# Toy camera quadcopter with propeller guards, 500 mm class

**Who it is for**
- First-time pilots aged 14 and up, who fly and film in gardens and parks.
- Our customer is a toy brand. Its retail chains reopen the price every year and charge returns back to us.
- This is a cheap product; cost decides between options that both work.

**What it must do**
- Fly for 9 minutes on a charge, at no more than 75 W on average.
- Lift at least 1.5 times its own weight.
- Record video to a microSD card. The owner aims the camera by hand, from level to at least 40° down, and it stays there.
- Obey the customer's four-channel 2.4 GHz handset at 100 m.
- Show the pilot nose from tail at dusk.
- Cut motor power within half a second if a propeller is blocked.

**Knocks and handling**
- Blades must not touch a flat wall, even when the aircraft leans 15° toward it.
- Owners will pick it up by any one guard.
- It must survive landings at 5 g and stand on a 20° slope.
- The camera stays at least 30 mm off the ground.

**Limits**
- At most 570 x 570 mm over everything, and 220 mm high.
- Flying mass at most 700 g.
- Dry weather, 0 to 40 °C, with dust and cut grass.

**Must fit**
- The customer's 7.4 V, 2,000 mAh pack: 34 x 86 x 19 mm, 105 g, XT30 plug. It is changed without tools.

**Service**
- Owners replace propellers, guards and other parts that often break or wear, with ordinary hand tools.
- Other cameras will follow. A new camera must leave the rest of the aircraft unchanged.

**Volume**
- 50,000 a year. Processes and suppliers are open.

**Design reasoning**

## What the limits ask of each rotor

At 700 g the aircraft weighs 6.9 N. Each of four rotors hovers at 1.72 N and must reach 2.6 N for the 1.5-fold lift. The pack holds 14.8 Wh; using 80% of it at 75 W gives 0.158 h, or 9.5 minutes. Hover power is therefore the first thing to save.

## Large propellers, small motors

For a given lift, ideal power falls as propeller diameter grows.

| Option at 700 g | Result |
|---|---|
| 120 mm propellers, direct brushed motors | Twice the lift power of 240 mm; under 5 minutes |
| 240 mm, same small brushed motor, direct | Hover needs 0.024 N·m; the motor gives 0.0046 |
| 240 mm, brushless, direct | Works, but needs four three-phase controllers; expected to lose on price |
| **240 mm, brushed, geared 6:1** | Fits torque and flight time on estimates, hover torque by only 4%; both to be tested, price to be confirmed |

Rotors stand on a 260 mm square, so the tips pass 20 mm apart and span 500 mm.

| Per rotor | Needed | Available (6:1 at 90%) |
|---|---|---|
| Hover, about 4,000 rpm | 0.024 N·m | 0.025 N·m |
| Full lift, 4,900 rpm | 0.036 N·m | 0.045 N·m |

The 2.6 N at 4,900 rpm is an estimate for these blades, still to be measured.

## A pod that lets the motor out

A brass pinion of 11 teeth drives an acetal gear of 66, module 0.5, at 19.25 mm centres. Peak tooth force is 0.045 / 0.0165 = 2.7 N, or about 4.5 MPa at the tooth root (2.7 / (3 x 0.5 x 0.4)). A blocked propeller puts the motor's stall torque on the teeth until the cut-off; that load must still be worked out.

One glass-filled nylon frame holds the motor and both rotor bearings, so a single moulding sets the gear centres. The bearings sit 24 mm apart. A spacer joins their inner rings, and the upper seat is 0.3 mm deeper than the ring needs, so clamping force stays out of the balls.

Brushes wear, so the motor must come out easily. It stands shaft down under a cap with two screws. Its 6.8 mm pinion passes a 7.2 mm hole, and the motor lifts out with the pinion on. Air enters the cap, runs down the can's flats and leaves through a slotted cover.

## Guards: a light bumper, not yet a ring

A full ring round each propeller is about 800 mm of rib. A rail over the outward side is 267 mm. At the rail's 4.1 x 3.7 mm section, four rings would add about 29 g. The rail wins on weight, not on safety.

It runs below the blades and stands at least 6 mm ahead of them against a wall. About 3 mm remains at a 15° lean. Two forked spokes carry it, and two prongs reach into the pod past the screws. Lifting the aircraft by one rail puts 6 N about 114 mm outside the screws, or 7 MPa in the prongs. Polypropylene takes that and bends in a crash, but near 0 °C only as an impact copolymer, which must be specified. A grip on the rail's free end is harsher: about 25 MPa in the rail (6 x 35 / 8.4 mm³).

## Two shells carry everything

Separate arms would need more mouldings, joints and screws. Instead, an upper and a lower shell each include fuselage and arms, and close into box beams. Lift stresses an arm by only about 0.2 MPa at 53 mm from the rotor (2.6 x 53 / 800 mm³). Filling and handling govern the 1.1 mm wall.

The pack slides in from the tail through a latched door. Its bay is 37 x 90 x 22 mm, with foam taking up the play.

## Legs and camera

The feet stand about 219 x 199 mm apart, centre to centre. With the mass at seam height, 134 mm, the aircraft tips at about 37°. A 5 g landing at the expected 605 g gives 7.4 N per leg, taken as 8 N. That is about 3 MPa in the leg's channel. If one leg takes it all at 700 g, it carries 34 N, or about 13 MPa, against some 30 MPa at yield.

Bare polypropylene feet would slide on a smooth 20° slope: it asks a friction of 0.36 (tan 20°), and they give about 0.3. Each foot therefore wears a silicone rubber shoe with a 1.5 mm sole. The leg's 1.1 mm edge is too thin for a glued sole, so the shoe's lip snaps 0.6 mm over a rim round the foot. The four shoes weigh about 5 g.

The camera is a 50 mm ball between two ears. Foam washers squeezed from 2 to 1.4 mm hold its angle, and a lug in a slot ends the 45° travel. Four rubber dampers separate it from the motors' vibration. The whole mount joins the belly by two pegs, three clips and one plug, so another camera that runs on the plug's 3.3 V and 0.2 A needs only another mount.

## Materials and processes

At 50,000 a year every plastic piece earns a steel mould, so walls are thin, faces have draft and screws cut their own threads.

| Pieces | Material | Process |
|---|---|---|
| Shells, canopy, bay, door, pod caps and covers | ABS | Injection moulding |
| Propellers, two of each hand | ABS | Injection moulding |
| Spinners | ABS | Moulded, tapped, chromed |
| Camera plate, cradle, ball, lens ring | ABS | Injection moulding |
| Guards, legs | PP | Injection moulding |
| Shoes | Silicone rubber | Compression moulding |
| Gear frames | PA6-GF30 | Injection moulding |
| Main gears | Acetal | Injection moulding |
| Window, arm lenses | PC | Injection moulding |
| Rotor shafts | Stainless steel 304 | Cold headed, thread rolled, flat milled, ground |
| Main and light boards | FR4 | Etched, reflowed |

Bought: motors, pinions, 684 bearings, spacers, pack, connectors, switch, nose lamp, aerial, camera module, dampers, foam and fasteners.

## Current and leads

Four motors at 5 A draw 20 A, within the XT30's 30 A for short peaks. Motor and light leads run inside the arms to one central board. The controller reads each motor's current and stops all four when one exceeds 7 A for 0.2 s. The pack's plug hangs on loose leads and is drawn out of the door to be parted.

## Assembly and service

1. Fit lights, switch, door, bay and board to the lower shell.
2. Add the four drives; screw window and canopy to the upper shell from inside, then close it with ten screws.
3. Slide in the guards; fit pod covers, motors, caps, propellers and legs; push on the shoes.
4. Clip on the camera and slide in the pack.

A guard or a leg comes off with two screws, a shoe by hand. A motor needs its propeller and cap off first, with a screwdriver and a 5.5 mm spanner.

## Check against the brief

| Target | Verdict |
|---|---|
| 9 min, 75 W | 9.5 min calculated at 75 W; hover is estimated at 59 to 74 W (8 to 10 A at 7.4 V); both to be tested |
| Lift 1.5 times weight | 1.75 at 605 g, 1.51 at 700 g; to be tested, also at the end of a charge; a shortfall calls for steeper blades, and for a stronger motor if hover then takes over 0.025 N·m |
| Camera aim, 40° down | Met: 0 to 45°; holding in flight to be tested |
| microSD recording | Met by the bought module |
| Handset at 100 m | To be tested |
| Nose from tail | Red lights in front, green behind; visibility to be tested |
| Blocked propeller, 0.5 s | Set to 0.2 s; to be tested |
| Wall at 15° lean | Met with rail and blades unbent, about 3 mm left; their bending must be worked out; hard knocks to be tested |
| Lift by one guard | Missed: the rail's middle carries it, but its free end takes about 25 MPa, or 29 MPa at 700 g, near polypropylene's yield, and fingers can reach the blades; the new guard must carry the lift at any point, to be tested |
| 5 g landing | About 3 MPa in each leg, 13 MPa if one takes all; drop to be tested |
| 20° slope | Tipping met: about 37°; smooth ground asks a friction of 0.36 (tan 20°), and the rubber shoes should give about 0.6 when dry and clean; sliding to be tested, also with dust |
| Camera 30 mm off ground | Met: 36 mm level, 33 mm at full tilt |
| 570 x 570 x 220 mm | Met with the present rails: 515 x 514 x 194 mm; the closed guards must keep within the limits |
| 700 g | 605 g estimated, possibly 695 g; closing the rings alone adds 29 g, and finger protection adds more, so the worst case is above 724 g, and over 24 g must then be shed elsewhere; to be weighed |
| Dry, 0 to 40 °C, dust | To be tested, motor cooling above all |
| Pack fits, no tools | Met: 34 x 86 x 19 mm in a 37 x 90 x 22 mm bay, finger latch |
| Hand-tool service | Met: screwdriver and 5.5 mm spanner |
| Other cameras | Met for cameras that run on the plug's 3.3 V and 0.2 A: separate mount; the customer must say whether any will need more |
| Low cost | Not costed; both working drives must be priced before moulds are ordered |

These weak spots stay open:
- The guards do not keep fingers out, a post can enter between them, and near a 30° lean the blades reach a wall. Before release each must become a closed ring, level with the blades, that also keeps the fingers of a gripping hand off them. The ring's section, its finger protection and where to shed their weight have still to be worked out; the model below doesn't have this guard yet.
- The drives are unsealed and the brushes wear. Runs in dust and cut grass must show whether the pods' openings need mesh.
- The upper shell fills over about 220 mm, 200 times its wall, which the first mouldings must prove. Gates and wall must be settled by a filling calculation before the mould is cut.
- 64 tapping screws cost assembly time, to be priced against snaps.

design.py (build123d, millimetres) builds the pieces and their assembly, and ends with product, the parts list, where each made piece names the folder of its shop programs. Its other words: bodies: what moves as one, the first standing still; joins: how the copies of a body hold; joints: a tree, each at 0 in the pose drawn; after: joints that move first; holds_by: the pair that keeps a setting, or hand, or load; stops: copies that meet at the end of a range; couples: gears, screws, belts and cables; cables: drawn only; order: each copy with the way it comes from, and how far; show: about six seconds of the product at work; in_place: wound, tied or threaded where it sits; limbs: a latch, tab or flap that bends as part of its piece; yearly: how many are made in a year; spec: the ratings, loads, sizes and flows of such a product; drives: what moves each axis; balances: it walks, flies, swims or balances. Part 1 of 3:

FILE: design.py
"""Toy camera quadcopter of the 500 mm class: four geared brushed drives, propeller guards, tall legs and a ball camera."""

import math
from functools import cache

from build123d import *


# Layout. The nose points to -y. Pieces of a corner lie about the rotor's axis, x outward along the arm, at their true height.
ROTOR_SPACING = 260
ARM_ANGLE = 50
SEAM = 134  # height at which the shells meet
WALL = 1.1
GAP = 0.2  # between mouldings
DRAFT = 1
CORE_DRAFT = 0.6  # ribs, bosses and bores
PILOT, CLEARANCE, BOSS, WELL = 1.6, 2.3, 4.0, 4.4  # diameters for tapping screws of 2 mm

# Fuselage
BODY_CENTRE, NOSE, BODY_HALF, TAIL_REACH, DOME_HEIGHT = 10, 79, 46, 76, 49  # semi-axes about y = BODY_CENTRE
DOME_LEVELS = [0, 0.2, 0.4, 0.6, 0.75, 0.87, 0.95, 0.99]
NOSE_FULLNESS, SIDE_FULLNESS, TAIL_FULLNESS = 2.2, 2.4, 2
TAIL, TAIL_LEAN, TRANSOM_LEAN = 70, 9, 5  # the flat tail, and how it leans above and below the seam
BELLY = 110
BELLY_ROWS = [(SEAM, NOSE, BODY_HALF, TAIL_REACH), (127, 75, 44, 75), (120, 67.5, 39.5, 73), (114, 58, 33.5, 71), (BELLY, 51, 29.5, 69)]  # z, nose, half width, tail
FLOOR = BELLY + WALL
WINDOW, WINDOW_TIP = [(20.7, -40.5), (9.3, -8), (4, -3)], -57.5
WINDOW_WALL = 1.2
WINDOW_OPENING = [(5, -46), (14, -41), (7, -16)]
WINDOW_SCREWS = [(-51, 156), (-10, 172)]  # y and foot of the bosses
TRIANGLE, TRIANGLE_DEPTH = [(23.6, -34), (27.8, 1.8), (14.8, -5.5)], 0.8
CANOPY = [(4.3, -2.4), (9.9, -7.6), (21.2, -39.5), (23, -35.5), (13.9, -5), (28.3, 3), (29, 16), (26.5, 32), (21, 47), (16, 60)]
CANOPY_WALL = 1.1
COWL = [(0, 27.5), (6.5, 26.5), (12, 22.5), (13.5, 25), (7.5, 29.5), (0, 30.5)]  # the arched rib behind the crest
CANOPY_SCREWS = [(24, 174), (46, 168.5)]  # y and foot of the bosses
CREST_ROWS = [(-14, 2, 180.5), (-10, 3.6, 184), (-2, 4.6, 187), (8, 5.5, 189), (17, 6, 188), (23, 5, 184.5)]  # y, half width, top
FAIRING_CENTRE, FAIRING_HALF, FAIRING_REACH, FAIRING_FOOT, FAIRING_TOP = 60, 18, 29, 151, 172.5
TAIL_RIBS, TAIL_RIB = [61, 65, 69], (22, 1.6, 0.8)  # y of the ribs across the fairing; their length, width and height
LAMP_SEAT, BROW_TIP, BROW_ROOT = -65.5, (-71.5, 4.6), (-63.5, 6.4)  # the nose lamp's flange; y and radius of its hood
VISOR_Y, VISOR_HALF, VISOR_REACH, VISOR_HEIGHT = -65, 17, 6, 10  # the hood's wings run down to the seam
EYE_X, EYE_R, EYE_RISE = 21, 2.7, 2
BLISTER, BLISTER_HALF, BLISTER_HEIGHT, BLISTER_SLOT = 63, 16, 7, 10

# Arms. Rows: place along the arm, half width toward the flank and toward the middle, crease, top, underside.
ARM_ROWS = [(-12, 12.5, 12.5, 144, 148.5, 129), (-53, 13.5, 13.7, 144.5, 150.5, 126.5), (-75, 15.5, 16.5, 146, 152.5, 122.5), (-96, 17, 21.5, 147.5, 154.5, 118.5)]
FLANK_ROWS = [((71.5, 32), (35, 61.5), 148.5, 156, 117), ((62, 17), (17, 43), 149, 157, 117), ((58, 0), (12, 0), 149, 157.5, 117)]  # outer and inner edge in plan
SHOULDER, BILGE, ROOT_BLEND = 7.5, 7, 3.5
FIN = [(-8, 21), (-30, 22.5), (-53, 22), (-61, 18.7), (-88, 16)]
FIN_ROOM = [(-8, 19.8), (-30, 21.3), (-52.8, 20.8), (-60.8, 17.5), (-84, 15.2)]
FIN_TOP = 142.5
# Spikes: half outline at the foot, its height, half outline at the top, its height. The first one's wings end in a land as wide as the wall
SPIKES = [([(-66, 2.5), (-107, 13), (-107, 13 - WALL), (-93.5, 4.5)], 150.5, [(-89, 4.4), (-91, 5.2), (-91, 5.2 - WALL), (-90.6, 3.8)], 162),
          ([(-37, 3), (-88, 9), (-78, 3)], 148, [(-57, 3.6), (-59.5, 4.2), (-59.3, 3)], 156),
          ([(-24, 10), (-34, 8), (-45, 2.5)], 146.5, [(-26, 4.5), (-31, 4), (-32.5, 2.5)], 154.5)]
SPIKE_ROOMS = [([(-69, 1.2), (-91.8, 7)], 149, [(-88.6, 3), (-89.4, 3.2)], 160), ([(-39, 1.5), (-76, 5)], 146.5, [(-57.2, 2), (-58.8, 2.2)], 154.2)]

# Pods
DRUM_R, DRUM_TOP, POD_FLOOR = 25, 151.5, 127
TOWER_R, CAP_TOP, CAP_SKIRT, HUMP_SKIRT = 18.6, 160.5, 149.5, 141
HUMP_HALF, HUMP_CENTRE, HUMP_VENT = 11, -21.8, (-23.5, 4.2)
NECK_R, NECK_TOP, NECK_BORE = 8, 164.5, 9.4
NECK_WINDOW, NECK_WINDOW_AT, NECK_INLET = 4, 11.6, (-11, -6.2, -2.5, 2.5)
CAP_SCREW_Y, CAP_BOSS_TOP = 12.5, 162
POD_SCREW_R, POD_SCREW_ANGLES = 21, [48, -48, 112, -112]  # two into the guard, two into the upper shell
POD_SCREWS = [(POD_SCREW_R * math.cos(math.radians(a)), POD_SCREW_R * math.sin(math.radians(a))) for a in POD_SCREW_ANGLES]
COVER_PROFILE = [(23.4, POD_FLOOR), (20.8, 121.5), (13.5, 115.5)]
CAGE_R, CAGE_FOOT_R, CAGE_FOOT, CAGE_SLOT, CAGE_SLOTS = 11.5, 9, 114.5, [(12.5, 2.1), (5.8, 1.1)], range(90, 271, 36)

# Drives
MODULE, PINION_TEETH, GEAR_TEETH, SHIFT, BACKLASH = 0.5, 11, 66, 0.3, 0.07
RATIO = GEAR_TEETH / PINION_TEETH
MOTOR_X = -MODULE * (PINION_TEETH + GEAR_TEETH) / 2
MOTOR_D, MOTOR_FLATS, MOTOR_LENGTH, MOTOR_BOSS, MOTOR_SHAFT, MOTOR_TAB = 20.1, 15.1, 25, 6, 2, 6.6  # frame 130/132
PINION_WAY = 7.2  # a motor lifts out with its pinion on
MOTOR_GRIP, GRIP_RIB, GRIP_ANGLES = 0.08, 1.2, [20, -20, 160, -160]  # four ribs in the pocket are this tight on the can, and so keep the pinion in mesh
MOTOR_END_BELL, TAB, TERMINAL = 5, (0.4, 2, 3), (1.8, 3.4, 3.2)
AIR_WAY = (4.5, 7, 11.5)  # beside each flat of the can: half length, inner and outer side
FRAME_FOOT, MOTOR_FACE, FRAME_R, POCKET_TOP = POD_FLOOR + WALL, 130, 23, 140
BEARING_D, BEARING_WIDTH, BEARING_RING = 9, 4, 5.6  # bearing 684
BEARING_LEVELS = [128, 152]
SPACER_BORE, SPACER_D, SEAT_RELIEF = 4.2, 6, 0.3  # the spacer sets the upper bearing, whose seat is this much deeper, so that no clamping force passes the balls
CAP_POST_TOP, CAP_POST, CAP_PILOT, FILLED_PILOT = 147.5, 4.6, 8, 1.7  # glass-filled nylon takes a wider pilot
GEAR_FOOT, GEAR_WIDTH, GEAR_HUB, GEAR_RIM, GEAR_SPOKES = 123, 3, 9, 14, 6
PINION_FOOT, PINION_WIDTH, PINION_BORE, PINION_LEAD_IN = 122, 5, 2, 0.2
SHAFT_D, SHAFT_FOOT, SHAFT_HEAD, SHAFT_HEXAGON, SHAFT_CHAMFER = 4, 121.5, 7, 5, 0.3
FLAT_FROM, FLAT_DEPTH, FLAT_RUN_OUT, HUB_NIP = 168, 0.4, 0.5, 0.1
STUD_D, STUD_PITCH, STUD_LENGTH, HUB_WASHER, HUB_NUT = 3, 0.5, 11, 1, 4  # M3, with DIN 7349 and ISO 10511; the flat drives the propeller, so one thread serves both hands

# Propellers. Rows: radius, leading edge (y, z), trailing edge (y, z), thickness.
BLADE_ROWS = [(5, 4.5, 173.5, -5, 167.5, 3.2), (16, 8.5, 175, -10.5, 165.8, 2.6), (30, 12.5, 175.3, -14, 165.8, 2), (45, 12, 174.8, -13.3, 166.8, 1.8),
              (65, 10.5, 174.2, -11.5, 169, 1.5), (90, 8.6, 174, -9.3, 170.7, 1.3), (108, 7.2, 174.2, -7.7, 171.9, 1.2), (121, 6, 174.4, -6.5, 172.6, 1.1)]
PROP_R, BLADE_EDGE, CAMBER = 120, 0.9, 0.04
HUB_R, HUB_FOOT, HUB_WAIST, HUB_TOP, SPIGOT_R, SPIGOT_HEIGHT = 8.8, 165.5, 170.5, 176, 6.3, 1.5
SHANK_TOP = HUB_TOP - HUB_NIP  # the nut nips the hub by this, with 250 N, and then seats its washer on the shank
SPINNER_R, SPINNER_HEIGHT = 7.7, 18
SPINNER_SEAT, SPINNER_THREAD, SPINNER_HOLE = HUB_WASHER + HUB_NUT, 7, 10
PROP_ANGLES = [-44, 47, -39, 42]

# Guards: flat outlines, dished between two spheres (x of the centre, lowest z, radius)
GUARD_TOP, GUARD_UNDERSIDE = (-12, 142.3, 432), (-6, 135.5, 355)
RAIL = [(128, 37.7), (90.7, 86), (63, 106.7)]
KNEES, SPOKE_ROOTS, FORK = [(96.5, 44), (87.5, 56)], [(19, 18.2), (14, 20.9)], 0.36
RIB, KNOB_R, KNOB_HOLE, COLLAR_R, COLLAR_ANGLE = 4.7, 5.5, 3.6, 28.6, 62
TONGUE_HALF, TONGUE_EDGE, TONGUE_TOP, PRONG, PRONG_TIP, MOUTH_ANGLE = 20.3, 11, 143, 3.6, -4, 60
ROOT_CORE, ROOT_CORE_D = (18.3, 19.7), 2.2

# Legs: x from the aircraft's axis. Rows: z, outer face, half width, crown of the face, depth of the flutes.
LEG_ANGLE, LEG_OFFSET, LEG_TOP, LEG_PLATE = 43.5, 3, 115, 1.8
SOLE, RIM_TOP, SHOE_TOP, SHOE_WALL, SHOE_LIP = 1.5, 3.5, 5, 1.2, 0.6  # the leg ends on the shoe's sole
FOOT_RIM = [(162.3, 2.7), (158.5, 10.1), (133.7, 11.3)]  # half outline of the rim that holds the shoe
LEG_ROWS = [(SOLE, 161.5, 9.6, 4, 0.05), (7, 160.5, 9.1, 3.8, 0.05), (13, 157, 8.3, 3, 0.05), (20, 151, 7.2, 1.8, 0.1), (32, 143.5, 6.1, 1, 0.7), (46, 137.8, 6, 0.8, 0.9),
            (61, 131.2, 6, 0.8, 0.9), (74, 124, 6, 0.8, 1), (87, 115.3, 6, 0.8, 1), (101, 105, 6, 0.8, 1.1), (LEG_TOP, 91.5, 6, 0.8, 1.2)]
LEG_BACK = [(134.5, 0), (134, 13), (131.5, 25), (122.3, 42.3), (106.8, 64.4), (92.5, 80.5), (78.7, 90.2), (61, 98.4)]
LEG_HEEL = [(54, 105), (52, LEG_TOP)]
LEG_BAND = [(98, 72), (96, 81), (87, 90), (68, 101), (63, LEG_TOP - 0.5), (45, LEG_TOP - 0.5), (45, 72)]
LEG_SCREWS, LEG_PEG, LEG_WALL = [62, 82], 72, 1.1

# Inside the shells
ARM_SCREW = -43
BODY_SCREWS = [(49, 0), (15, -55), (33, 59)]
ARM_RIB = -93
LENS_X, LENS_LENGTH, LENS_WIDTH, LENS_SEAT, LENS_FLANGE = -69, 22, 8, 133.8, 1.2
LIGHT_BOARD, LIGHT_SCREWS, LIGHT_PADS = (38, 10, 1.0), [(16, 0), (-16, 0)], (-7.5, 1.5)
PACK, PACK_FRONT, PACK_FOOT, PULL_TAB = (34, 86, 19), -38.5, 113.5, (16, 16, 0.3)  # 2S 2000 mAh pack
BAY = (37, 90, 22)  # takes a pack that is 1 wider, 2 longer and 1 thicker, and has swollen by 1.4; foam takes up the rest
PACK_REAR, BAY_REAR, ROOF = PACK_FRONT + PACK[1], PACK_FRONT + BAY[1], PACK_FOOT + BAY[2]
BAY_FOOT, RUNNER_X, PACK_LIP, LIP_ANGLE = 121, 10, 0.6, 30
PAD, SIDE_PAD, PAD_FRONT = (20, 20, 4), (8, 20, 2.4), -28
BOARD, BOARD_CORNER, BOARD_LEVEL, BOARD_SCREWS, BOARD_POST_TOP = (62, 60, 1.2), 2, 140, (24, 13), 133
MOTOR_PLUG, LIGHT_PLUG, LAMP_PLUG, SWITCH_PLUG, CAMERA_PLUG = (25, 23), (14, 26.5), (0, -26.5), (-27.5, 5.3), (-27.5, -4.2)
PACK_PADS, AERIAL_PAD = (3, 26), (28, -1.5)
VH_PITCH, PH_PITCH = 3.96, 2  # JST VH and PH
XT30, XT30_GRIP, XT30_PITCH, PAIR_AT = (5.2, 10.2, 9), 7, 5, (-1, 60, 115.5)  # the pair hangs on its leads behind the pack, and is drawn out of the door to be parted
PACK_LEAD, LEAD_YS = 2.2, (59.5, 62)  # 16 AWG; where the board's leads pass the roof
LEAD_X = -(PACK[0] + PACK_LEAD) / 2 - 0.3  # they hang beside the pack's way, and leave by the door between pack and jamb
SWITCH_AT, SWITCH_SEAT, SWITCH_SCREW, SWITCH_TRAVEL = (-24, 33), 118, 7.5, 3  # slide switch SS-12F15
DOOR_HALF, HINGE_Y, HINGE_Z, HINGE_PIN, DOOR_SILL, DOOR_SWING = 19, 55, 109.7, 3, 53.1, 183.3
DOOR_HEEL, CHEEK_TOP, CRADLE_BASE = 112.2, 131, 107
LINTEL = ROOF + 0.9
LATCH_HALF, LATCH_ROOT, LATCH_TOP, LATCH_LEAF, LATCH_GAP, BARB, LATCH_SWING = 8, BAY_REAR, LINTEL - GAP, 1.8, 2.1, 1.2, 6  # 4 N on the tab free the door
LATCH_FOOT = LATCH_TOP - 2 * LATCH_LEAF - LATCH_GAP - 0.2
BELLY_SOCKET, PH3, BELLY_VENTS, SPRUE_AT = (23, 30), (4.5, 7.9, 6), range(22, 46, 5), (0, -2)

# Camera
CAMERA_Y, CAMERA_Z, BALL_R, TILT = -11, 61, 25, 45
RING_R, RING_FACE, RING_FLANGE, LENS_D = 15.5, -26, -16, 9.5
RING_RIM = 17.7  # the flange seats in the ball's hollow, with a rib behind it
DAMPER_GRID, DAMPER_NECK, PLATE_FOOT, CRADLE_FOOT, PLATE = (39, 40), 5, 100.5, 89.5, 1.6
EAR_X, EAR_WALL, EAR_R, EAR_HALF, PIVOT_HOLE = 26, 1.6, 8, 15, 4.2
KNOB_D, KNOB_REACH, BALL_VENT = 3.6, 24.5, (5.5, 11.5, -17.4, -15.2)  # the stud at the plate's front; the openings beside the lens
CLIP_Y, CLIP_LEAF, CLIP_BARB, CLIP_CATCH, CLIP_NOSE = 22, 1, 0.8, FLOOR + 0.1, 1.7
CLIPS = [(0, 10, 1), (5.5, 5, -1), (-5.5, 5, -1)]  # x, width, and the way that the barb points along y
BEARER_X, PEG_Y, PEG_D, PEG_TOP = 13, 10, 3, BELLY + 2.4  # both pegs stand aft of the middle, so the mount goes on one way only
LUG_R, LUG_HALF, LUG_SIDE, BALL_SCREWS, SENSOR_Y, SLEEVE = 33.3, 3, 2.2, [(9, 14), (9, -14)], -6, 3
PIVOT_FACE, FRICTION_WASHER = EAR_X + EAR_WALL - SLEEVE, 2  # the foam is squeezed by 30%, and holds about 50 N mm
SENSOR_BOARD, CARD_MOUTH, CARD_PORT = (28, 1.2, 28), 23, (14, -4.2, -1.3)  # the card socket's width, underside and top

CORNERS = [(1, 1), (-1, 1), (-1, -1), (1, -1)]
heading = lambda sx, sy, angle: math.degrees(math.atan2(sy * math.sin(math.radians(angle)), sx * math.cos(math.radians(angle))))
ARMS = [Pos(sx * ROTOR_SPACING / 2, sy * ROTOR_SPACING / 2) * Rot(Z=heading(sx, sy, ARM_ANGLE)) for sx, sy in CORNERS]
LEGS = [Rot(Z=heading(sx, sy, LEG_ANGLE)) * Pos(0, -sx * sy * LEG_OFFSET) for sx, sy in CORNERS]
LENSES = [arm * Pos(LENS_X, 0) for arm in ARMS]
CAMERA = Pos(0, CAMERA_Y, CAMERA_Z)
ON_BASE = (Align.CENTER, Align.CENTER, Align.MIN)
SUBTRACT, INTERSECT = Mode.SUBTRACT, Mode.INTERSECT


def tan(degrees):
    return math.tan(math.radians(degrees))


def spot(place, x, y=0, z=0):
    """A point of a placed piece, in the product's frame."""
    return (place * Pos(x, y, z)).position


def about_x(half):
    """A whole outline from its half at +y."""
    return half + [(x, -y) for x, y in reversed(half) if y]


def about_y(half):
    """A whole outline from its half at +x."""
    return half + [(-x, y) for x, y in reversed(half) if x]


def oblong(x0, x1, y0, y1):
    return [(x0, y0), (x1, y0), (x1, y1), (x0, y1)]


def sector(angle, inner, outer):
    """An outline whose sides are radii at the angle to each side of +x."""
    c, s = math.cos(math.radians(angle)), math.sin(math.radians(angle))
    return about_x([(outer * 1.2, 0), (outer * c, outer * s), (inner * c, inner * s)])


def outline(points, z, inset=0):
    """The corners of a polygon at height z, drawn in by inset."""
    p = [Vector(x, y, z) for x, y in points]
    up = Vector(0, 0, sum(a.cross(b).Z for a, b in zip(p, p[1:] + p[:1]))).normalized()
    inward = [up.cross(b - a).normalized() for a, b in zip(p, p[1:] + p[:1])]
    return [c + (m + n) * (inset / (1 + m.dot(n))) for c, m, n in zip(p, inward[-1:] + inward, inward)]


def faceted(first, second):
    """A solid of flat faces between two polygons."""
    first, second, facets = [Vector(p) for p in first], [Vector(p) for p in second], []
    for a, b, c, d in zip(first, first[1:] + first[:1], second[1:] + second[:1], second):
        if abs((b - a).cross(c - a).normalized().dot(d - a)) < 1e-8:
            facets.append((a, b, c, d))
        else:
            facets += [(a, b, c), (a, c, d)] if (c - a).length < (d - b).length else [(a, b, d), (b, c, d)]
    return Solid(Shell([Face(Wire.make_polygon(facet)) for facet in [first, second, *facets]]))


def slab(points, root, tip, draft=DRAFT, inset=0, radius=0):
    """An outline extruded from z = root, narrowing toward z = tip."""
    if not radius:
        return faceted(outline(points, root, inset), outline(points, tip, inset + abs(tip - root) * tan(draft)))
    face, way = Face(Wire.make_polygon(outline(points, root, inset))), Vector(0, 0, tip - root)
    face = face.fillet_2d(radius - inset, face.vertices())
    return Solid.extrude_taper(face if face.normal_at().dot(way) > 0 else -face, way, draft) if draft else Solid.extrude(face, way)


def peg(d, root, tip, at=(0, 0), draft=CORE_DRAFT):
    """A round boss or core pin, d across at z = tip and thicker toward z = root."""
    plane, length = Plane((*at, root), z_dir=(0, 0, tip - root)), abs(tip - root)
    return Solid.make_cone(d / 2 + length * tan(draft), d / 2, length, plane) if draft else Solid.make_cylinder(d / 2, length, plane)


def turned(profile, at=(0, 0)):
    """A profile of (radius, z) revolved about an upright axis."""
    return Solid.revolve(Face(Wire.make_polygon([(r, 0, z) for r, z in profile])), 360, Axis.Z).translate((*at, 0))


def across(profile, half):
    """A profile of (y, z) extruded along x to both sides."""
    return Solid.extrude(Face(Wire.make_polygon([(-half, y, z) for y, z in profile])), (2 * half, 0, 0))


def pilot(mouth, floor, at=(0, 0), d=PILOT):
    """The cored hole for a tapping screw, with its lead-in."""
    way = math.copysign(1, floor - mouth)
    return turned([(0, mouth - way), (1.05, mouth - way), (1.05, mouth), (d / 2, mouth + 0.3 * way), (d / 2, floor), (0, floor)], at)


def counterbore(mouth, seat, end, at=(0, 0)):
    """A well for a screw's head or a boss, and the screw's hole through its floor."""
    return turned([(0, mouth), (WELL / 2 + abs(seat - mouth) * tan(CORE_DRAFT), mouth), (WELL / 2, seat), (CLEARANCE / 2, seat), (CLEARANCE / 2, end), (0, end)], at)


def plan(z, nose, half, tail, centre=BODY_CENTRE, front=2.6, rear=4):
    """A level section of the fuselage: a superellipse, fuller at the tail."""
    points = []
    for k in range(24):
        x, y = math.sin(k * math.pi / 12), math.cos(k * math.pi / 12)
        n = rear if y > 0 else front
        r = (abs(x) ** n + abs(y) ** n) ** (-1 / n)
        points.append(Vector(half * r * x, centre + (tail if y > 0 else nose) * r * y, z))
    return Wire([Edge.make_spline(points + points[:1], [Vector(points[1].X, 0, 0)] * 2, parameters=list(range(25)), scale=False)])


def shrink(level, fullness):
    return (1 - level**fullness) ** (1 / fullness) - 0.025 * level * (1 - level)


@cache
def dome(depth=0):
    """The fuselage above the seam, or the solid that lies depth under its skin."""
    body = Solid.make_loft([plan(SEAM + (DOME_HEIGHT - depth) * h - (depth != 0 and h == 0), (NOSE - depth) * shrink(h, NOSE_FULLNESS), (BODY_HALF - depth) * shrink(h, SIDE_FULLNESS),
                                 (TAIL_REACH - depth) * shrink(h, TAIL_FULLNESS)) for h in DOME_LEVELS])
    return body.split(Plane((0, TAIL - depth, SEAM), z_dir=(0, -1, -tan(TAIL_LEAN))))


@cache
def belly(depth=0):
    """The fuselage below the seam, or the solid that lies depth under its skin."""
    sections = []
    for k, (z, *reach) in enumerate(BELLY_ROWS):
        a, b = BELLY_ROWS[max(k - 1, 0)], BELLY_ROWS[min(k + 1, len(BELLY_ROWS) - 1)]
        sections.append(plan(z + (depth != 0 and k == 0), *(r - depth * math.hypot(1, (u - v) / (a[0] - b[0])) for r, u, v in zip(reach, a[1:], b[1:]))))
    body = Solid.make_loft(sections).split(Plane((0, TAIL - depth, SEAM), z_dir=(0, -1, tan(TRANSOM_LEAN))))
    return body.split(Plane.XY.offset(BELLY + depth)) if depth else body


def faired(sections):
    """A smooth solid through sections of eight points: side, shoulder, crown, shoulder, side, on a flat base."""
    strakes, rails = [(0, 2), (1, 4), (3, 5), (4, 7), (6, 8)], []
    for p in zip(*sections):
        chords = [b - a for a, b in zip(p, p[1:])]
        ways = [(a.normalized() * b.length + b.normalized() * a.length).normalized() for a, b in zip(chords[:1] + chords, chords + chords[-1:])]
        rails.append([[a, a + m * (c.length / 3), a + c - n * (c.length / 3), a + c] for a, c, m, n in zip(p, chords, ways, ways[1:])])
    faces = [Face.make_bezier_surface([rail[k] for rail in rails[i:j]]) for i, j in strakes for k in range(len(sections) - 1)]
    sills = [Edge.make_line(p[0], p[-1]) for p in (sections[0], sections[-1])]
    faces += [Face(Wire([sill] + [Edge.make_bezier(*p[i:j]) for i, j in strakes])) for sill, p in zip(sills, (sections[0], sections[-1]))]
    return Solid(Shell(faces + [Face(Wire(sills + [Edge.make_bezier(*span) for span in rails[0] + rails[-1]]))]))


@cache
def wing(side, depth=0):
    """A front arm, the flank and a rear arm in one sweep, above (1) or below (-1) the seam."""
    rear = [(spot(ARMS[0], x, -outer), spot(ARMS[0], x, inner), *heights) for x, outer, inner, *heights in ARM_ROWS]
    rear += [(Vector(outer), Vector(inner), *heights) for outer, inner, *heights in FLANK_ROWS]
    front = [(Vector(a.X, -a.Y), Vector(b.X, -b.Y), *heights) for a, b, *heights in rear[-2::-1]]
    sections = []
    for outer, inner, crease, top, underside in rear + front:
        if side > 0:
            lean, turn, crown, width, bulge = (crease - SEAM) * tan(2), crease, top, SHOULDER, 0.24
        else:
            bilge = min(BILGE, 0.6 * (SEAM - underside))
            lean, turn, crown, width, bulge = (SEAM - underside - bilge) * tan(6), underside + bilge, underside, bilge + 1, 0.36
        a, b = Vector(lean + depth, turn - side * 0.25 * depth), Vector(width + 0.2 * depth, crown - side * depth)
        half = [Vector(depth, SEAM - side * (depth != 0)), a, (a + b) / 2 + Vector(a.Y - b.Y, b.X - a.X) * side * bulge, b]
        way = (inner - outer).normalized()
        p = [outer + way * q.X + Vector(0, 0, q.Y) for q in half] + [inner - way * q.X + Vector(0, 0, q.Y) for q in half[::-1]]
        sections.append(p)
    return faired(sections)


def fore_and_aft(shape):
    return [shape, shape.mirror(Plane.XZ)]


def spike(foot, low, top, high):
    return faceted(outline(about_x(foot), low), outline(about_x(top), high))


def drum(depth=0):
    with BuildPart() as body:
        add(peg(2 * (DRUM_R - depth - 0.3), SEAM - (depth != 0), DRUM_TOP - depth, draft=DRAFT))
        fillet(body.edges().group_by(Axis.Z)[-1], 2 - depth)
    return body.part


def blister(side, depth=0):
    return slab(oblong(BLISTER - 14, BLISTER, -BLISTER_HALF, BLISTER_HALF), SEAM - side * (depth != 0), SEAM + side * (BLISTER_HEIGHT - depth), 12, depth, 5)


def brow(side):
    hood = Solid.make_cone(BROW_TIP[1], BROW_ROOT[1], BROW_ROOT[0] - BROW_TIP[0], Plane((0, BROW_TIP[0], SEAM), x_dir=(0, 0, -side), z_dir=(0, 1, 0)))
    return hood.split(Plane((0, 0, SEAM), z_dir=(0, 0, side)))


def visor():
    """The wings that blend the lamp's hood into the nose."""
    return Solid.make_loft([plan(SEAM + VISOR_HEIGHT * h, VISOR_REACH * shrink(h, 2), VISOR_HALF * shrink(h, 3), 2 * shrink(h, 2), VISOR_Y, 1.7, 2) for h in DOME_LEVELS])


def seam_openings(side):
    """Notches in the rim: the seat of the 5 mm nose lamp, the two eyes and the flank vents."""
    along_y = lambda r, x, y, z, length: Solid.make_cylinder(r, length, Plane((x, y, z), x_dir=(0, 0, -side), z_dir=(0, 1, 0)))
    cuts = [along_y(2.55, 0, BROW_TIP[0] - 1, SEAM, 12), along_y(3, 0, LAMP_SEAT - 1.1, SEAM, 1.2)]
    for s in (1, -1):
        cuts += [along_y(EYE_R, s * EYE_X, -70, SEAM + (EYE_RISE if side > 0 else 0.5), 12), slab(oblong(s * (BLISTER - 4), s * (BLISTER + 2), -BLISTER_SLOT, BLISTER_SLOT), SEAM - side, SEAM + side * 1.2)]
        if side > 0:
            cuts.append(slab(oblong(s * EYE_X - EYE_R, s * EYE_X + EYE_R, -70, -58), SEAM - 1, SEAM + EYE_RISE, 0))
    return cuts


def shell_screws():
    return [tuple(spot(arm, ARM_SCREW))[:2] for arm in ARMS] + [(s * x, y) for x, y in BODY_SCREWS for s in (1, -1)]


@cache
def cap_body(depth=0):
    """The tower and the motor hump, or the solid that lies depth under their skin."""
    foot = HUMP_SKIRT - 10 * (depth != 0)
    lean = (CAP_TOP - HUMP_SKIRT) * tan(DRAFT)
    with BuildPart() as body:
        add(peg(2 * (TOWER_R - lean - depth), foot, CAP_TOP - depth, draft=DRAFT))
        with BuildSketch(Plane.XY.offset(foot)):
            SlotCenterPoint((HUMP_CENTRE / 2, 0), (0, 0), 2 * (HUMP_HALF - depth + (HUMP_SKIRT - foot) * tan(DRAFT)))
        extrude(amount=CAP_TOP - depth - foot, taper=DRAFT)
        if not depth:
            fillet(body.edges().group_by(Axis.Z)[-1], 1.3)
    return body.part


@cache
def hull(side, depth=0):
    """Fuselage and wings above (1) or below (-1) the seam, blended on the outside where they meet."""
    body = (dome if side > 0 else belly)(depth).fuse(wing(side, depth), wing(side, depth).mirror(Plane.YZ))
    fuselage, wings = (body.faces().filter_by(kind).edges() for kind in (GeomType.BSPLINE, GeomType.BEZIER))
    return body if depth else body.fillet(ROOT_BLEND, [edge for edge in wings if edge in fuselage])


@cache
def upper_body(depth=0):
    """The upper shell's outer shape, or the room that lies depth under its skin."""
    with BuildPart() as pod:
        add(drum(depth))
        add(slab(about_x(FIN_ROOM if depth else FIN), SEAM - (depth != 0), FIN_TOP - depth, 2))
        add([spike(*size) for size in (SPIKE_ROOMS if depth else SPIKES)])
    half = [*fore_and_aft(ARMS[0] * pod.part), blister(1, depth)]
    with BuildPart() as body:
        add(hull(1, depth))
        add(half + [shape.mirror(Plane.YZ) for shape in half])
    return body.part


def column(points, inset=0):
    """An outline in plan, carried down through the dome."""
    return slab(points, SEAM + DOME_HEIGHT + 1, 154, CORE_DRAFT, inset)


def shield(grow, draft=CORE_DRAFT):
    """The window's outline, carried down through the dome."""
    with BuildPart() as body:
        with BuildSketch(Plane.XY.offset(SEAM + DOME_HEIGHT + 1)):
            with BuildLine():
                sides = Polyline(about_y(WINDOW))
                ThreePointArc(sides @ 1, (0, WINDOW_TIP), sides @ 0)
            make_face()
            if grow:
                offset(amount=grow, kind=Kind.INTERSECTION)
        extrude(amount=30, dir=(0, 0, -1), taper=draft)
    return body.part


def both_sides(points):
    return [points, [(-x, y) for x, y in points]]


@cache
def upper_room():
    """The inside of the upper shell, with its bosses and ledges"""
    with BuildPart() as room:
        add(upper_body(WALL))
        add([shield(1.6).cut(dome(WINDOW_WALL + 0.1 + WALL)), slab(oblong(-4.4, 4.4, BROW_TIP[0], LAMP_SEAT + 1), SEAM + 18, SEAM - 2, CORE_DRAFT)], mode=SUBTRACT)
        add([column(points, -1.2).cut(dome(TRIANGLE_DEPTH + WALL + 0.1)) for points in both_sides(TRIANGLE)], mode=SUBTRACT)
        bosses = [peg(BOSS, 168, SEAM - 2, at) for at in shell_screws()]
        bosses += [peg(WELL + 2.4, 184, foot - WALL, (0, y)) for y, foot in WINDOW_SCREWS + CANOPY_SCREWS] + [arm * peg(BOSS, DRUM_TOP, SEAM - 2, at) for arm in ARMS for at in POD_SCREWS[2:]]
        ties = [arm * Rot(Z=angle) * slab(oblong(POD_SCREW_R, DRUM_R, -0.6, 0.6), DRUM_TOP, SEAM + 1, CORE_DRAFT, -0.1) for arm in ARMS for angle in POD_SCREW_ANGLES[2:]]
        add(bosses + ties, mode=SUBTRACT)
    return room.part


def upper_recesses():
    """What is sunk into the upper shell from above."""
    cuts = [shield(0.4).cut(dome(WINDOW_WALL + 0.1)), column(about_y(WINDOW_OPENING))] + [column(points).cut(dome(TRIANGLE_DEPTH)) for points in both_sides(TRIANGLE)]
    cuts += [counterbore(185, foot, foot - WALL - 0.2, (0, y)) for y, foot in WINDOW_SCREWS + CANOPY_SCREWS]
    return cuts + [arm * cap_opening() for arm in ARMS]


def upper_holes():
    """What is cored into it from below: notches, pilot holes, the doorway's head, and the mouths for the guards' tongues."""
    cuts = seam_openings(1) + [pilot(SEAM, SEAM + 8, at) for at in shell_screws()] + [arm * pilot(SEAM, SEAM + 9, at) for arm in ARMS for at in POD_SCREWS[2:]]
    cuts.append(slab(oblong(-DOOR_HALF - 0.5, DOOR_HALF + 0.5, TAIL - 3, TAIL + 2), SEAM - 1, LINTEL, CORE_DRAFT))
    cuts.append(slab(oblong(-1.6, 1.6, LAMP_SEAT - 2.5, LAMP_SEAT - 0.2), SEAM - 1, SEAM + 7, CORE_DRAFT))  # cores out the lamp's hood
    return cuts + [arm * slab(sector(MOUTH_ANGLE, 15, 31), SEAM - 1, TONGUE_TOP + GAP, CORE_DRAFT) for arm in ARMS]


@cache
def make_upper_shell():
    with BuildPart() as shell:
        add([upper_body(), visor(), brow(1)])
        add(upper_room(), mode=SUBTRACT)
        add(upper_recesses() + upper_holes(), mode=SUBTRACT)
    return shell.part


def cap_opening():
    with BuildPart() as opening:
        add(peg(2 * (TOWER_R + 0.1), DRUM_TOP + 5, CAP_SKIRT - 1))
        with BuildSketch(Plane.XY.offset(DRUM_TOP + 5)):
            SlotCenterPoint((HUMP_CENTRE / 2, 0), (0, 0), 2 * (HUMP_HALF + 0.3))
        extrude(amount=HUMP_SKIRT - 1 - DRUM_TOP - 5, taper=CORE_DRAFT)
    return opening.part


def crest(depth=0):
    """The ridge on the canopy's front."""
    foot, rows = 174 - depth, CREST_ROWS[1:-1] if depth else CREST_ROWS
    sections = []
    for y, half, top in rows:
        points = [(half + 1 - depth, y, foot), (half - depth, y, top - 3), (0, y, top - depth), (depth - half, y, top - 3), (depth - half - 1, y, foot)]
        arch = Edge.make_spline(points[1:4], tangents=[(-0.25, 0, 1), (-0.25, 0, -1)])
        sections.append(Wire([Edge.make_line(*points[:2]), arch, Edge.make_line(*points[3:]), Edge.make_line(points[4], points[0])]))
    return Solid.make_loft(sections)


@cache
def fairing(depth=0):
    """The canopy's tail."""
    reach, half = FAIRING_REACH - depth, FAIRING_HALF - depth
    return Solid.make_loft([plan(FAIRING_FOOT + (FAIRING_TOP - FAIRING_FOOT - depth) * h - (depth != 0 and h == 0), reach * shrink(h, 2.4), half * shrink(h, 2.4), reach * shrink(h, 2.4), FAIRING_CENTRE, 2.4, 2.4) for h in DOME_LEVELS])


@cache
def make_canopy():
    with BuildPart() as canopy:
        add(dome(-CANOPY_WALL - 0.1))
        add(slab(about_y(CANOPY), 160, 190, 0), mode=INTERSECT)
        add([crest(), fairing(), dome(-CANOPY_WALL - 1.1) & slab(about_y(COWL), 176, 190, 6)])
        add([fairing(-TAIL_RIB[2]) & slab(around((0, y), TAIL_RIB), FAIRING_TOP - 6, FAIRING_TOP + 2, 2) for y in TAIL_RIBS])
        add([dome(-0.1), crest(1.6), fairing(CANOPY_WALL)], mode=SUBTRACT)
        for y, foot in CANOPY_SCREWS:
            add(peg(BOSS, 190, foot, (0, y)) & dome(-0.7))
            add(pilot(foot, foot + 7.5, (0, y)), mode=SUBTRACT)
    return canopy.part


@cache
def make_window():
    with BuildPart() as window:
        add(dome())
        add(shield(0, 0), mode=INTERSECT)
        add(dome(WINDOW_WALL), mode=SUBTRACT)
        for y, foot in WINDOW_SCREWS:
            add(peg(BOSS, 184, foot, (0, y)) & dome(0.6))
            add(pilot(foot, foot + 7.5, (0, y)), mode=SUBTRACT)
    return window.part


@cache
def lower_body(depth=0):
    """The lower shell's outer shape, or the room that lies depth under its skin."""
    rim, floor, r = SEAM + (depth != 0), POD_FLOOR + depth, DRUM_R - depth
    with BuildPart() as pod:
        add(turned([(0, rim), (r, rim), (r - 0.2, POD_FLOOR + 2), (r - 1.4 + 0.8 * depth, floor), (0, floor)]))
        add(peg(2 * (CAGE_R + 1.6 - depth), rim, floor, (MOTOR_X, 0), 2))
        if not depth:
            add(slab(about_x(FIN), SEAM, SEAM - WALL, 2))
    pad = slab(oblong(LEG_HEEL[1][0] - 3, LEG_ROWS[-1][1] + 1, -9.5, 9.5), LEG_TOP + 12, LEG_TOP + depth, 5, depth, 5)
    half = [*fore_and_aft(ARMS[0] * pod.part), *fore_and_aft(LEGS[0] * pad), blister(-1, depth)]
    with BuildPart() as body:
        add(hull(-1, depth))
        add(half + [shape.mirror(Plane.YZ) for shape in half])
    return body.part


def board_screws():
    return [(sx * BOARD_SCREWS[0], sy * BOARD_SCREWS[1]) for sx, sy in CORNERS]


def switch_screws():
    return [(SWITCH_AT[0], SWITCH_AT[1] + s * SWITCH_SCREW) for s in (1, -1)]


def around(at, size):
    return oblong(at[0] - size[0] / 2, at[0] + size[0] / 2, at[1] - size[1] / 2, at[1] + size[1] / 2)


def lens_outline():
    return oblong(-LENS_LENGTH / 2, LENS_LENGTH / 2, -LENS_WIDTH / 2, LENS_WIDTH / 2)


@cache
def lower_room():
    """The inside of the lower shell, with its wells, posts and ribs"""
    posts = [brow(-1)] + [peg(WELL + 2.2, BELLY, SEAM + 1.5, at) for at in shell_screws()]
    posts += [peg(BOSS, BELLY, BOARD_POST_TOP, at) for at in board_screws()] + [peg(BOSS, BELLY, SWITCH_SEAT, at) for at in switch_screws()]
    posts += [leg * peg(BOSS, LEG_TOP, LEG_TOP + 8.2, (x, 0)) for leg in LEGS for x in LEG_SCREWS] + [lens * peg(BOSS, 118, LENS_SEAT, at) for lens in LENSES for at in LIGHT_SCREWS]
    ribs = [arm * slab(oblong(ARM_RIB - 0.6, ARM_RIB + 0.6, -24, 24), LEG_TOP, SEAM - 5, CORE_DRAFT) for arm in ARMS]
    runner = [(PACK_FRONT, BELLY), (PACK_FRONT, PACK_FOOT), (PACK_REAR, PACK_FOOT), (PACK_REAR + PACK_LIP / tan(LIP_ANGLE), PACK_FOOT + PACK_LIP), (DOOR_SILL - 0.5, FLOOR + 0.4), (DOOR_SILL - 0.5, BELLY)]
    ribs += [Pos(s * RUNNER_X, 0) * across(runner, 0.5) for s in (1, -1)]  # the pack rides over their lips, which are ramped both ways
    ribs.append(slab(around(BELLY_SOCKET, PH3), BELLY, BELLY + PH3[2] + WALL, DRAFT, -1.4))
    with BuildPart() as room:
        add(lower_body(WALL))
        add(posts + ribs, mode=SUBTRACT)
    return room.part


def spigots():
    """Rings above the seam that centre the upper shell's bosses"""
    return [peg(WELL + 2.2, SEAM, SEAM + 1.5, at) for at in shell_screws()]


def lower_recesses():
    """What is sunk into the lower shell from below: screw wells, the camera socket's pocket and the legs' pilots"""
    cuts = [counterbore(BELLY - 1, SEAM - WALL, SEAM, at) for at in shell_screws()]
    cuts.append(slab(around(BELLY_SOCKET, PH3), BELLY - 1, BELLY + PH3[2], CORE_DRAFT, -0.2))  # JST PH
    return cuts + [leg * cut for leg in LEGS for cut in [pilot(LEG_TOP, LEG_TOP + 7, (x, 0)) for x in LEG_SCREWS] + [peg(3.2, LEG_TOP - 1, LEG_TOP + WALL + 0.2, (LEG_PEG, 0), 0)]]


def lower_holes():
    """What is cored into it from above"""
    slot = lambda *sides: slab(oblong(*sides), FLOOR + 1, BELLY - 0.5, 0)
    cuts = seam_openings(-1) + [peg(BOSS + 0.2, SEAM + 2, SEAM, at, 6) for at in shell_screws()]
    cuts += [pilot(BOARD_POST_TOP, BOARD_POST_TOP - 8.5, at) for at in board_screws()] + [pilot(SWITCH_SEAT, SWITCH_SEAT - 6.1, at) for at in switch_screws()]
    cuts.append(slab(oblong(-DOOR_HALF - 0.5, DOOR_HALF + 0.5, DOOR_SILL - 0.25, TAIL + 2), SEAM + 1, CRADLE_BASE - 0.5, CORE_DRAFT))  # doorway
    for s in (1, -1):
        cuts.append(slab(oblong(s * (DOOR_HALF - 2), s * (DOOR_HALF + 3.6), HINGE_Y - HINGE_PIN / 2 - 0.12, HINGE_Y + HINGE_PIN / 2 + 0.12), FLOOR + 0.5, HINGE_Z - HINGE_PIN / 2 - 0.05, 0))
        cuts.append(peg(PEG_D + GAP, FLOOR + 1, BELLY - 0.5, (s * BEARER_X, CAMERA_Y + PEG_Y), 0))  # for the camera's pegs
    cuts += [slot(x - width / 2 - 0.3, x + width / 2 + 0.3, CAMERA_Y + s * (CLIP_Y - CLIP_LEAF - CLIP_BARB - 0.3), CAMERA_Y + s * (CLIP_Y + 0.05)) for x, width, s in CLIPS]  # and for its clips
    cuts += [slot(SWITCH_AT[0] - 2, SWITCH_AT[0] + 2, SWITCH_AT[1] - 3.5, SWITCH_AT[1] + 3.5), slab(around(BELLY_SOCKET, (3, 6)), BELLY + PH3[2] + 2, BELLY + PH3[2], 0)] + [slot(-7, 7, y, y + 2) for y in BELLY_VENTS]
    for lens, arm in zip(LENSES, ARMS):
        cuts += [lens * pilot(LENS_SEAT, LENS_SEAT - 6.3, at) for at in LIGHT_SCREWS] + [lens * slab(lens_outline(), LENS_SEAT, 119.5, DRAFT, -GAP, 3)]
        cuts += [arm * peg(d, FRAME_FOOT + 0.5, POD_FLOOR - 0.5, at, 0) for d, at in [(35.6, (0, 0)), (2 * (CAGE_R - WALL - GAP), (MOTOR_X, 0))] + [(CLEARANCE, at) for at in POD_SCREWS]]
    return cuts


def belly_bosses():
    """The cradles of the door's pins, and the stub of the sprue above the camera"""
    cradles = [slab(oblong(s * (DOOR_HALF + 1.1), s * (DOOR_HALF + 5), HINGE_Y - HINGE_PIN, HINGE_Y + HINGE_PIN), BELLY + 0.5, CRADLE_BASE, 2) for s in (1, -1)]
    return cradles + [peg(BOSS, BELLY + 0.5, CRADLE_BASE, SPRUE_AT, 2)]


@cache
def make_lower_shell():
    with BuildPart() as shell:
        add([lower_body(), brow(-1), *belly_bosses()])
        add(lower_room(), mode=SUBTRACT)
        add(spigots())
        add(lower_recesses() + lower_holes(), mode=SUBTRACT)
    return shell.part


def cap_screws():
    return [(0, s * CAP_SCREW_Y) for s in (1, -1)]


def cap_notches(grow=0):
    """The tower's skirt is shorter than the hump's, and the hump has a way out for the motor's wires"""
    return [slab(oblong(-14, 40, -40, 40), HUMP_SKIRT - 1, CAP_SKIRT + grow, 3, -grow), slab(oblong(-36, -27, -5, 5), HUMP_SKIRT - 1, 148 + grow, 3, -grow)]


@cache
def make_pod_cap():
    """Two screws from above free it; the motor under it then lifts out. Air comes in by its windows and runs down the can."""
    with BuildPart() as cap:
        add(cap_body())
        add(peg(2 * NECK_R, CAP_TOP - 1, NECK_TOP, draft=3))
        fillet(cap.edges().group_by(Axis.Z)[-1], 1)
        add(across([(NECK_R - 1, CAP_TOP - 0.5), (NECK_R + 5, CAP_TOP - 0.5), (NECK_R + 5, CAP_TOP + 0.5), (NECK_R - 1, NECK_TOP - 1.2)], 0.7).rotate(Axis.Z, -90))  # gusset
        add([cap_body(WALL), peg(2 * (NECK_R - WALL), CAP_TOP - 2, NECK_TOP - WALL, draft=3), peg(NECK_BORE, CAP_TOP, NECK_TOP + 1, draft=0)], mode=SUBTRACT)
        add(cap_notches(), mode=SUBTRACT)
        for at in cap_screws():
            add([peg(WELL + 2.2, CAP_TOP - 1, CAP_POST_TOP, at), peg(WELL + 2.2, CAP_TOP - 0.5, CAP_BOSS_TOP, at, 12)])
            add(counterbore(CAP_BOSS_TOP + 1, CAP_POST_TOP + WALL, CAP_POST_TOP - 1, at), mode=SUBTRACT)
        add([slab(oblong(MOTOR_X - 0.6, MOTOR_X + 0.6, s * 5.2, s * (HUMP_HALF - 1)), CAP_TOP - 1, MOTOR_FACE + MOTOR_LENGTH, CORE_DRAFT) for s in (1, -1)])  # keep the motor down by its nylon end bell
        with PolarLocations(NECK_WINDOW_AT, 4, 45), Locations((0, 0, CAP_TOP - 0.5)):
            Box(NECK_WINDOW, NECK_WINDOW, 3, mode=SUBTRACT)
        add([peg(HUMP_VENT[1], CAP_TOP + 1, CAP_TOP - 2, (HUMP_VENT[0], 0), 0), slab(oblong(*NECK_INLET), NECK_TOP + 1, CAP_TOP - 2, CORE_DRAFT)], mode=SUBTRACT)
    return cap.part


@cache
def cover_body(depth=0):
    (r0, z0), (r1, z1), (r2, z2) = COVER_PROFILE
    rim = z0 + (depth != 0)
    with BuildPart() as body:
        add(turned([(0, rim), (r0 - 0.8 * depth, rim), (r1 - 0.9 * depth, z1 + 0.6 * depth), (r2 - 0.4 * depth, z2 + depth), (0, z2 + depth)]))
        add(turned([(0, rim), (CAGE_R - depth, rim), (CAGE_FOOT_R + 0.8 - depth, CAGE_FOOT + 2.5), (CAGE_FOOT_R - 1 - 0.3 * depth, CAGE_FOOT + depth), (0, CAGE_FOOT + depth)], (MOTOR_X, 0)))
    return body.part


def cover_room():
    with BuildPart() as room:
        add(cover_body(WALL))
        add([peg(6.2, 116, POD_FLOOR + 2, at) for at in POD_SCREWS], mode=SUBTRACT)
    return room.part


@cache
def make_pod_cover():
    with BuildPart() as cover:
        add(cover_body())
        add(cover_room(), mode=SUBTRACT)
        add([peg(5.4, POD_FLOOR, POD_FLOOR - WALL, at, 0) for at in POD_SCREWS])
        for angle in POD_SCREW_ANGLES:
            add(slab(oblong(POD_SCREW_R - 2.2, POD_SCREW_R + 6, -2.2, 2.2), 115, POD_FLOOR - WALL, CORE_DRAFT, radius=2).rotate(Axis.Z, angle), mode=SUBTRACT)
        add([peg(CLEARANCE, POD_FLOOR + 1, POD_FLOOR - 2, at, 0) for at in POD_SCREWS], mode=SUBTRACT)
        add([slab([(13.8, -3), (17, -3.6), (17, 3.6), (13.8, 3)], 114, 122).rotate(Axis.Z, a) for a in (-126, -90, -54, -18, 18, 54, 90, 126)], mode=SUBTRACT)  # air windows
        with Locations((MOTOR_X, 0)):
            add([slab(about_x(CAGE_SLOT), 113, 124).rotate(Axis.Z, a) for a in CAGE_SLOTS], mode=SUBTRACT)  # slots of the cage
    return cover.part


def motor_section(z, grow=0):
    with BuildSketch(Plane.XY.offset(z)) as section:
        Circle(MOTOR_D / 2 + grow)
        Rectangle(2 * MOTOR_D, MOTOR_FLATS + 2 * grow, mode=INTERSECT)
    return section.sketch


@cache
def make_gear_frame():
    """Glass-filled, so that damp and the motor's heat leave the gears' centres and the seats as moulded"""
    low, high = BEARING_LEVELS
    top, floor, seat, bore = high + BEARING_WIDTH, high - SEAT_RELIEF, (BEARING_D - 0.08) / 2, BEARING_D / 2 - 0.7
    posts, (half, inner, outer), rib = cap_screws(), AIR_WAY, GRIP_RIB / 2
    with BuildPart() as frame:
        add([peg(2 * FRAME_R, FRAME_FOOT, MOTOR_FACE, draft=0), peg(12, low, top)])
        extrude(Pos(MOTOR_X, 0) * motor_section(FRAME_FOOT, 1.35), POCKET_TOP - FRAME_FOOT, taper=CORE_DRAFT)
        extrude(Pos(MOTOR_X, 0) * motor_section(POCKET_TOP, 0.15), MOTOR_FACE - POCKET_TOP, taper=CORE_DRAFT, mode=SUBTRACT)
        grip = turned([(0, MOTOR_FACE), (rib, MOTOR_FACE), (rib, POCKET_TOP - 1), (rib / 2, POCKET_TOP), (0, POCKET_TOP)], ((MOTOR_D - MOTOR_GRIP) / 2 + rib, 0))
        add([Pos(MOTOR_X, 0) * Rot(Z=angle) * grip for angle in GRIP_ANGLES])
        add([peg(CAP_POST, FRAME_FOOT, CAP_POST_TOP, at) for at in posts] + [peg(4.6, FRAME_FOOT, SEAM + GAP * (x > 0), (x, y)) & peg(2 * FRAME_R - 0.2, FRAME_FOOT, SEAM + 1, draft=0) for x, y in POD_SCREWS])
        add([slab(oblong(-0.7, 0.7, -CAP_SCREW_Y, CAP_SCREW_Y), MOTOR_FACE - 1, CAP_POST_TOP - 2, CORE_DRAFT), slab(oblong(-8.6, 0, -0.7, 0.7), MOTOR_FACE - 1, POCKET_TOP - 1, CORE_DRAFT),
             slab(oblong(0, POD_SCREW_R, -0.7, 0.7), MOTOR_FACE - 1, SEAM + GAP)])  # ribs
        add([slab(oblong(PRONG_TIP + 1, PRONG_TIP + 2.6, s * (CAP_SCREW_Y + 2.6), s * TONGUE_HALF), MOTOR_FACE - 1, SEAM + GAP) for s in (1, -1)])  # bear the guard's prongs
        add(turned([(0, low), (seat + 0.2, low), (seat, low + 1.1), (seat, low + BEARING_WIDTH), (bore - 0.3, low + BEARING_WIDTH), (bore, floor), (seat, floor), (seat, top - 1.1), (seat + 0.2, top), (0, top)]), mode=SUBTRACT)
        add([cut for at in posts for cut in (pilot(CAP_POST_TOP, CAP_POST_TOP - CAP_PILOT, at, FILLED_PILOT), peg(CLEARANCE, FRAME_FOOT - 1, CAP_POST_TOP - CAP_PILOT - WALL, at))], mode=SUBTRACT)
        add([peg(CLEARANCE, FRAME_FOOT - 1, SEAM + 1, at, 0) for at in POD_SCREWS], mode=SUBTRACT)
        add(peg(PINION_WAY, MOTOR_FACE + 1, FRAME_FOOT - 1, (MOTOR_X, 0), 0), mode=SUBTRACT)
        add([slab(oblong(MOTOR_X - half, MOTOR_X + half, s * inner, s * outer), POCKET_TOP + 1, FRAME_FOOT - 1, CORE_DRAFT) for s in (1, -1)], mode=SUBTRACT)  # all cooling air leaves along the can's bare flats
    return frame.part

def toothed(teeth, shift):
    """The outline of an involute spur wheel, 20 degrees, with a tooth on +x."""
    pitch = MODULE * teeth / 2
    base, tip, root = pitch * math.cos(math.radians(20)), pitch + MODULE * (1 + shift), pitch - MODULE * (1.25 - shift)
    involute = lambda r: math.tan(a := math.acos(min(base / r, 1))) - a
    half = lambda r: (MODULE * (math.pi / 2 + 2 * shift * tan(20)) - BACKLASH) / (2 * pitch) + involute(pitch) - involute(r)
    polar = lambda r, a: Vector(r * math.cos(a), r * math.sin(a))
    radii, step, edges = [root, (root + 2 * tip) / 3 - 0.1, tip], 2 * math.pi / teeth, []
    for k in range(teeth):
        rising, falling = [polar(r, k * step - half(r)) for r in radii], [polar(r, k * step + half(r)) for r in radii[::-1]]
        edges += [Edge.make_three_point_arc(*rising), Edge.make_line(rising[-1], falling[0]), Edge.make_three_point_arc(*falling), Edge.make_line(falling[-1], polar(root, (k + 1) * step - half(root)))]
    return Face(Wire(edges))


@cache
def make_main_gear():
    top, web = GEAR_FOOT + GEAR_WIDTH, GEAR_FOOT + 1.6
    with BuildPart() as gear:
        extrude(Pos(0, 0, GEAR_FOOT) * toothed(GEAR_TEETH, -SHIFT), GEAR_WIDTH, dir=(0, 0, 1))
        add(peg(2 * GEAR_RIM, top + 1, web, draft=2), mode=SUBTRACT)
        add(peg(GEAR_HUB, GEAR_FOOT, BEARING_LEVELS[0] - 0.5))
        add([slab([(6, -2), (11.6, -5.2), (13, 0), (11.6, 5.2), (6, 2)], GEAR_FOOT - 1, top, 0, radius=0.8).rotate(Axis.Z, 360 * k / GEAR_SPOKES) for k in range(GEAR_SPOKES)], mode=SUBTRACT)
        with BuildSketch(Plane.XY.offset(SHAFT_FOOT)):
            RegularPolygon((SHAFT_HEXAGON - 0.06) / 2, 6, major_radius=False)
        extrude(amount=8, mode=SUBTRACT)
        chamfer(gear.faces().sort_by(Axis.Z)[0].inner_wires().sort_by_distance((0, 0, GEAR_FOOT))[0].edges(), 0.3)
    return gear.part


@cache
def make_rotor_shaft():
    """The gear lies on its head and is keyed by the hexagon. The nut clamps hub, inner rings and spacer against the hexagon's top"""
    r, head, stud, edge = SHAFT_D / 2, SHAFT_HEAD / 2, STUD_D / 2, SHAFT_CHAMFER
    thread, tip, neck = SHANK_TOP + STUD_PITCH, SHANK_TOP + STUD_LENGTH, (STUD_D - 0.65 * STUD_PITCH) / 2
    with BuildPart() as shaft:
        add(turned([(0, SHAFT_FOOT), (head - edge, SHAFT_FOOT), (head, SHAFT_FOOT + edge), (head, GEAR_FOOT), (r, GEAR_FOOT), (r, SHANK_TOP - edge), (r - edge / 3, SHANK_TOP),
                    (neck, SHANK_TOP), (neck, thread), (stud, thread), (stud, tip), (0, tip)]))
        with BuildSketch(Plane.XY.offset(GEAR_FOOT)):
            RegularPolygon(SHAFT_HEXAGON / 2, 6, major_radius=False)
        extrude(amount=BEARING_LEVELS[0] - GEAR_FOOT)
        add(slab(oblong(-4, 4, r - FLAT_DEPTH, 4), FLAT_FROM, SHANK_TOP, 0), mode=SUBTRACT)
    return shaft.part


def blade(hand):
    """One blade along +x; hand is 1 for a rotor that turns anticlockwise."""
    sections = []
    for r, lead_y, lead_z, trail_y, trail_z, thickness in BLADE_ROWS:
        lead, trail, up = Vector(r, hand * lead_y, lead_z), Vector(r, hand * trail_y, trail_z), Vector(0, 0, 0.5)
        middle = (lead + trail) / 2 + up * (2 * CAMBER * (lead_y - trail_y))
        top, under = ([lead + up * s * BLADE_EDGE, middle + up * s * thickness, trail + up * s * BLADE_EDGE] for s in (1, -1))
        sections.append(Wire([Edge.make_spline(top, parameters=[0, 1, 2]), Edge.make_line(top[2], under[2]), Edge.make_spline(under[::-1], parameters=[0, 1, 2]), Edge.make_line(under[0], top[0])]))
    return Solid.make_loft(sections)


@cache
def make_propeller(hand):
    """Its stem stands on the upper bearing's inner ring; the flat in its bore only drives it."""
    stem, ledge, bore, spigot_top = BEARING_LEVELS[1] + BEARING_WIDTH, FLAT_FROM + FLAT_RUN_OUT, SHAFT_D / 2 + 0.03, HUB_TOP + SPIGOT_HEIGHT
    with BuildPart() as propeller:
        with PolarLocations(0, 2):
            add(blade(hand))
        add(peg(2 * PROP_R, 160, 180, draft=0), mode=INTERSECT)
        add(turned([(0, HUB_FOOT), (HUB_R - 0.1, HUB_FOOT), (HUB_R, HUB_WAIST), (HUB_R - 0.1, HUB_TOP - 0.5), (HUB_R - 0.6, HUB_TOP), (SPIGOT_R, HUB_TOP), (SPIGOT_R, spigot_top - 0.4),
                    (SPIGOT_R - 0.4, spigot_top), (SPIGOT_R - 1.3, spigot_top), (SPIGOT_R - 1.4, HUB_TOP), (0, HUB_TOP)]))
        add(peg(2 * HUB_R - 3.8, HUB_FOOT - 1, HUB_TOP - 2, draft=DRAFT), mode=SUBTRACT)
        add(turned([(0, stem), (BEARING_RING / 2, stem), (3.5, stem + 1), (3.8, HUB_TOP - 1), (0, HUB_TOP - 1)]))
        add(slab(oblong(0.8 - HUB_R, HUB_R - 0.8, -0.7, 0.7), HUB_TOP - 1, HUB_FOOT + 1, CORE_DRAFT))  # webs to the blades
        add(turned([(0, stem), (bore + 0.25, stem), (bore + 0.12, stem + 0.3), (bore, ledge), (0, ledge)]), mode=SUBTRACT)
        with BuildSketch(Plane.XY.offset(ledge)):
            Circle(bore)
            with Locations((0, bore - FLAT_DEPTH)):
                Rectangle(SHAFT_D, 1, align=(Align.CENTER, Align.MIN), mode=SUBTRACT)
        extrude(amount=HUB_TOP - ledge, taper=-CORE_DRAFT, mode=SUBTRACT)
    return propeller.part


@cache
def make_spinner(tapped=True):
    """Its boss screws onto the shaft and jams against the lock nut"""
    skirt, boss, pilot_r = SPIGOT_R + GAP, STUD_D, (STUD_D - STUD_PITCH) / 2
    with BuildPart() as spinner:
        with BuildSketch(Plane.XZ):
            with BuildLine():
                Spline((SPINNER_R, GAP), (6.6, 8), (3.9, 14.8), (0, SPINNER_HEIGHT), tangents=[(-0.03, 1), (-1, 0.15)])
                Polyline((0, SPINNER_HEIGHT), (0, SPINNER_SEAT + SPINNER_HOLE), (pilot_r, SPINNER_SEAT + SPINNER_HOLE), (pilot_r, SPINNER_SEAT), (boss, SPINNER_SEAT), (boss + 0.1, 11.5), (4.2, 11.5))
                ThreePointArc((4.2, 11.5), (5.7, 6.5), (skirt, GAP))
                Line((skirt, GAP), (SPINNER_R, GAP))
            make_face()
        revolve(axis=Axis.Z)
        if tapped:
            add(peg(STUD_D, SPINNER_SEAT, SPINNER_SEAT + SPINNER_THREAD, draft=0), mode=SUBTRACT)  # M3
    return spinner.part


def dish(x, lowest, radius):
    """What lies above a spherical dish."""
    cap = Wire([Edge.make_three_point_arc(*[(r, 0, lowest + radius - math.sqrt(radius**2 - r**2)) for r in (0, 100, 200)])])
    rim = cap @ 1
    return Solid.revolve(Face(Wire([*cap.edges(), Edge.make_line(rim, (0, 0, rim.Z)), Edge.make_line((0, 0, rim.Z), cap @ 0)])), 360, Axis.Z).rotate(Axis.Z, 180).translate((x, 0, 0))


def dish_height(x, y, centre, lowest, radius):
    return lowest + radius - math.sqrt(radius**2 - (x - centre) ** 2 - y**2)


def strip(line, width):
    """The outline of a rib along a broken line."""
    p = [Vector(*point) for point in line]
    sides = [Vector(a.Y - b.Y, b.X - a.X).normalized() for a, b in zip(p, p[1:])]
    mitres = [(m + n) * (width / 2 / (1 + m.dot(n))) for m, n in zip(sides[:1] + sides, sides + sides[-1:])]
    return [tuple(q)[:2] for q in [c + m for c, m in zip(p, mitres)] + [c - m for c, m in zip(p, mitres)][::-1]]


def stem(start, end):
    """The outline between the two prongs of a spoke, by shares of their length."""
    along = lambda share: [tuple(Vector(*root) + (Vector(*knee) - Vector(*root)) * share)[:2] for root, knee in zip(SPOKE_ROOTS, KNEES)]
    return along(start) + along(end)[::-1]
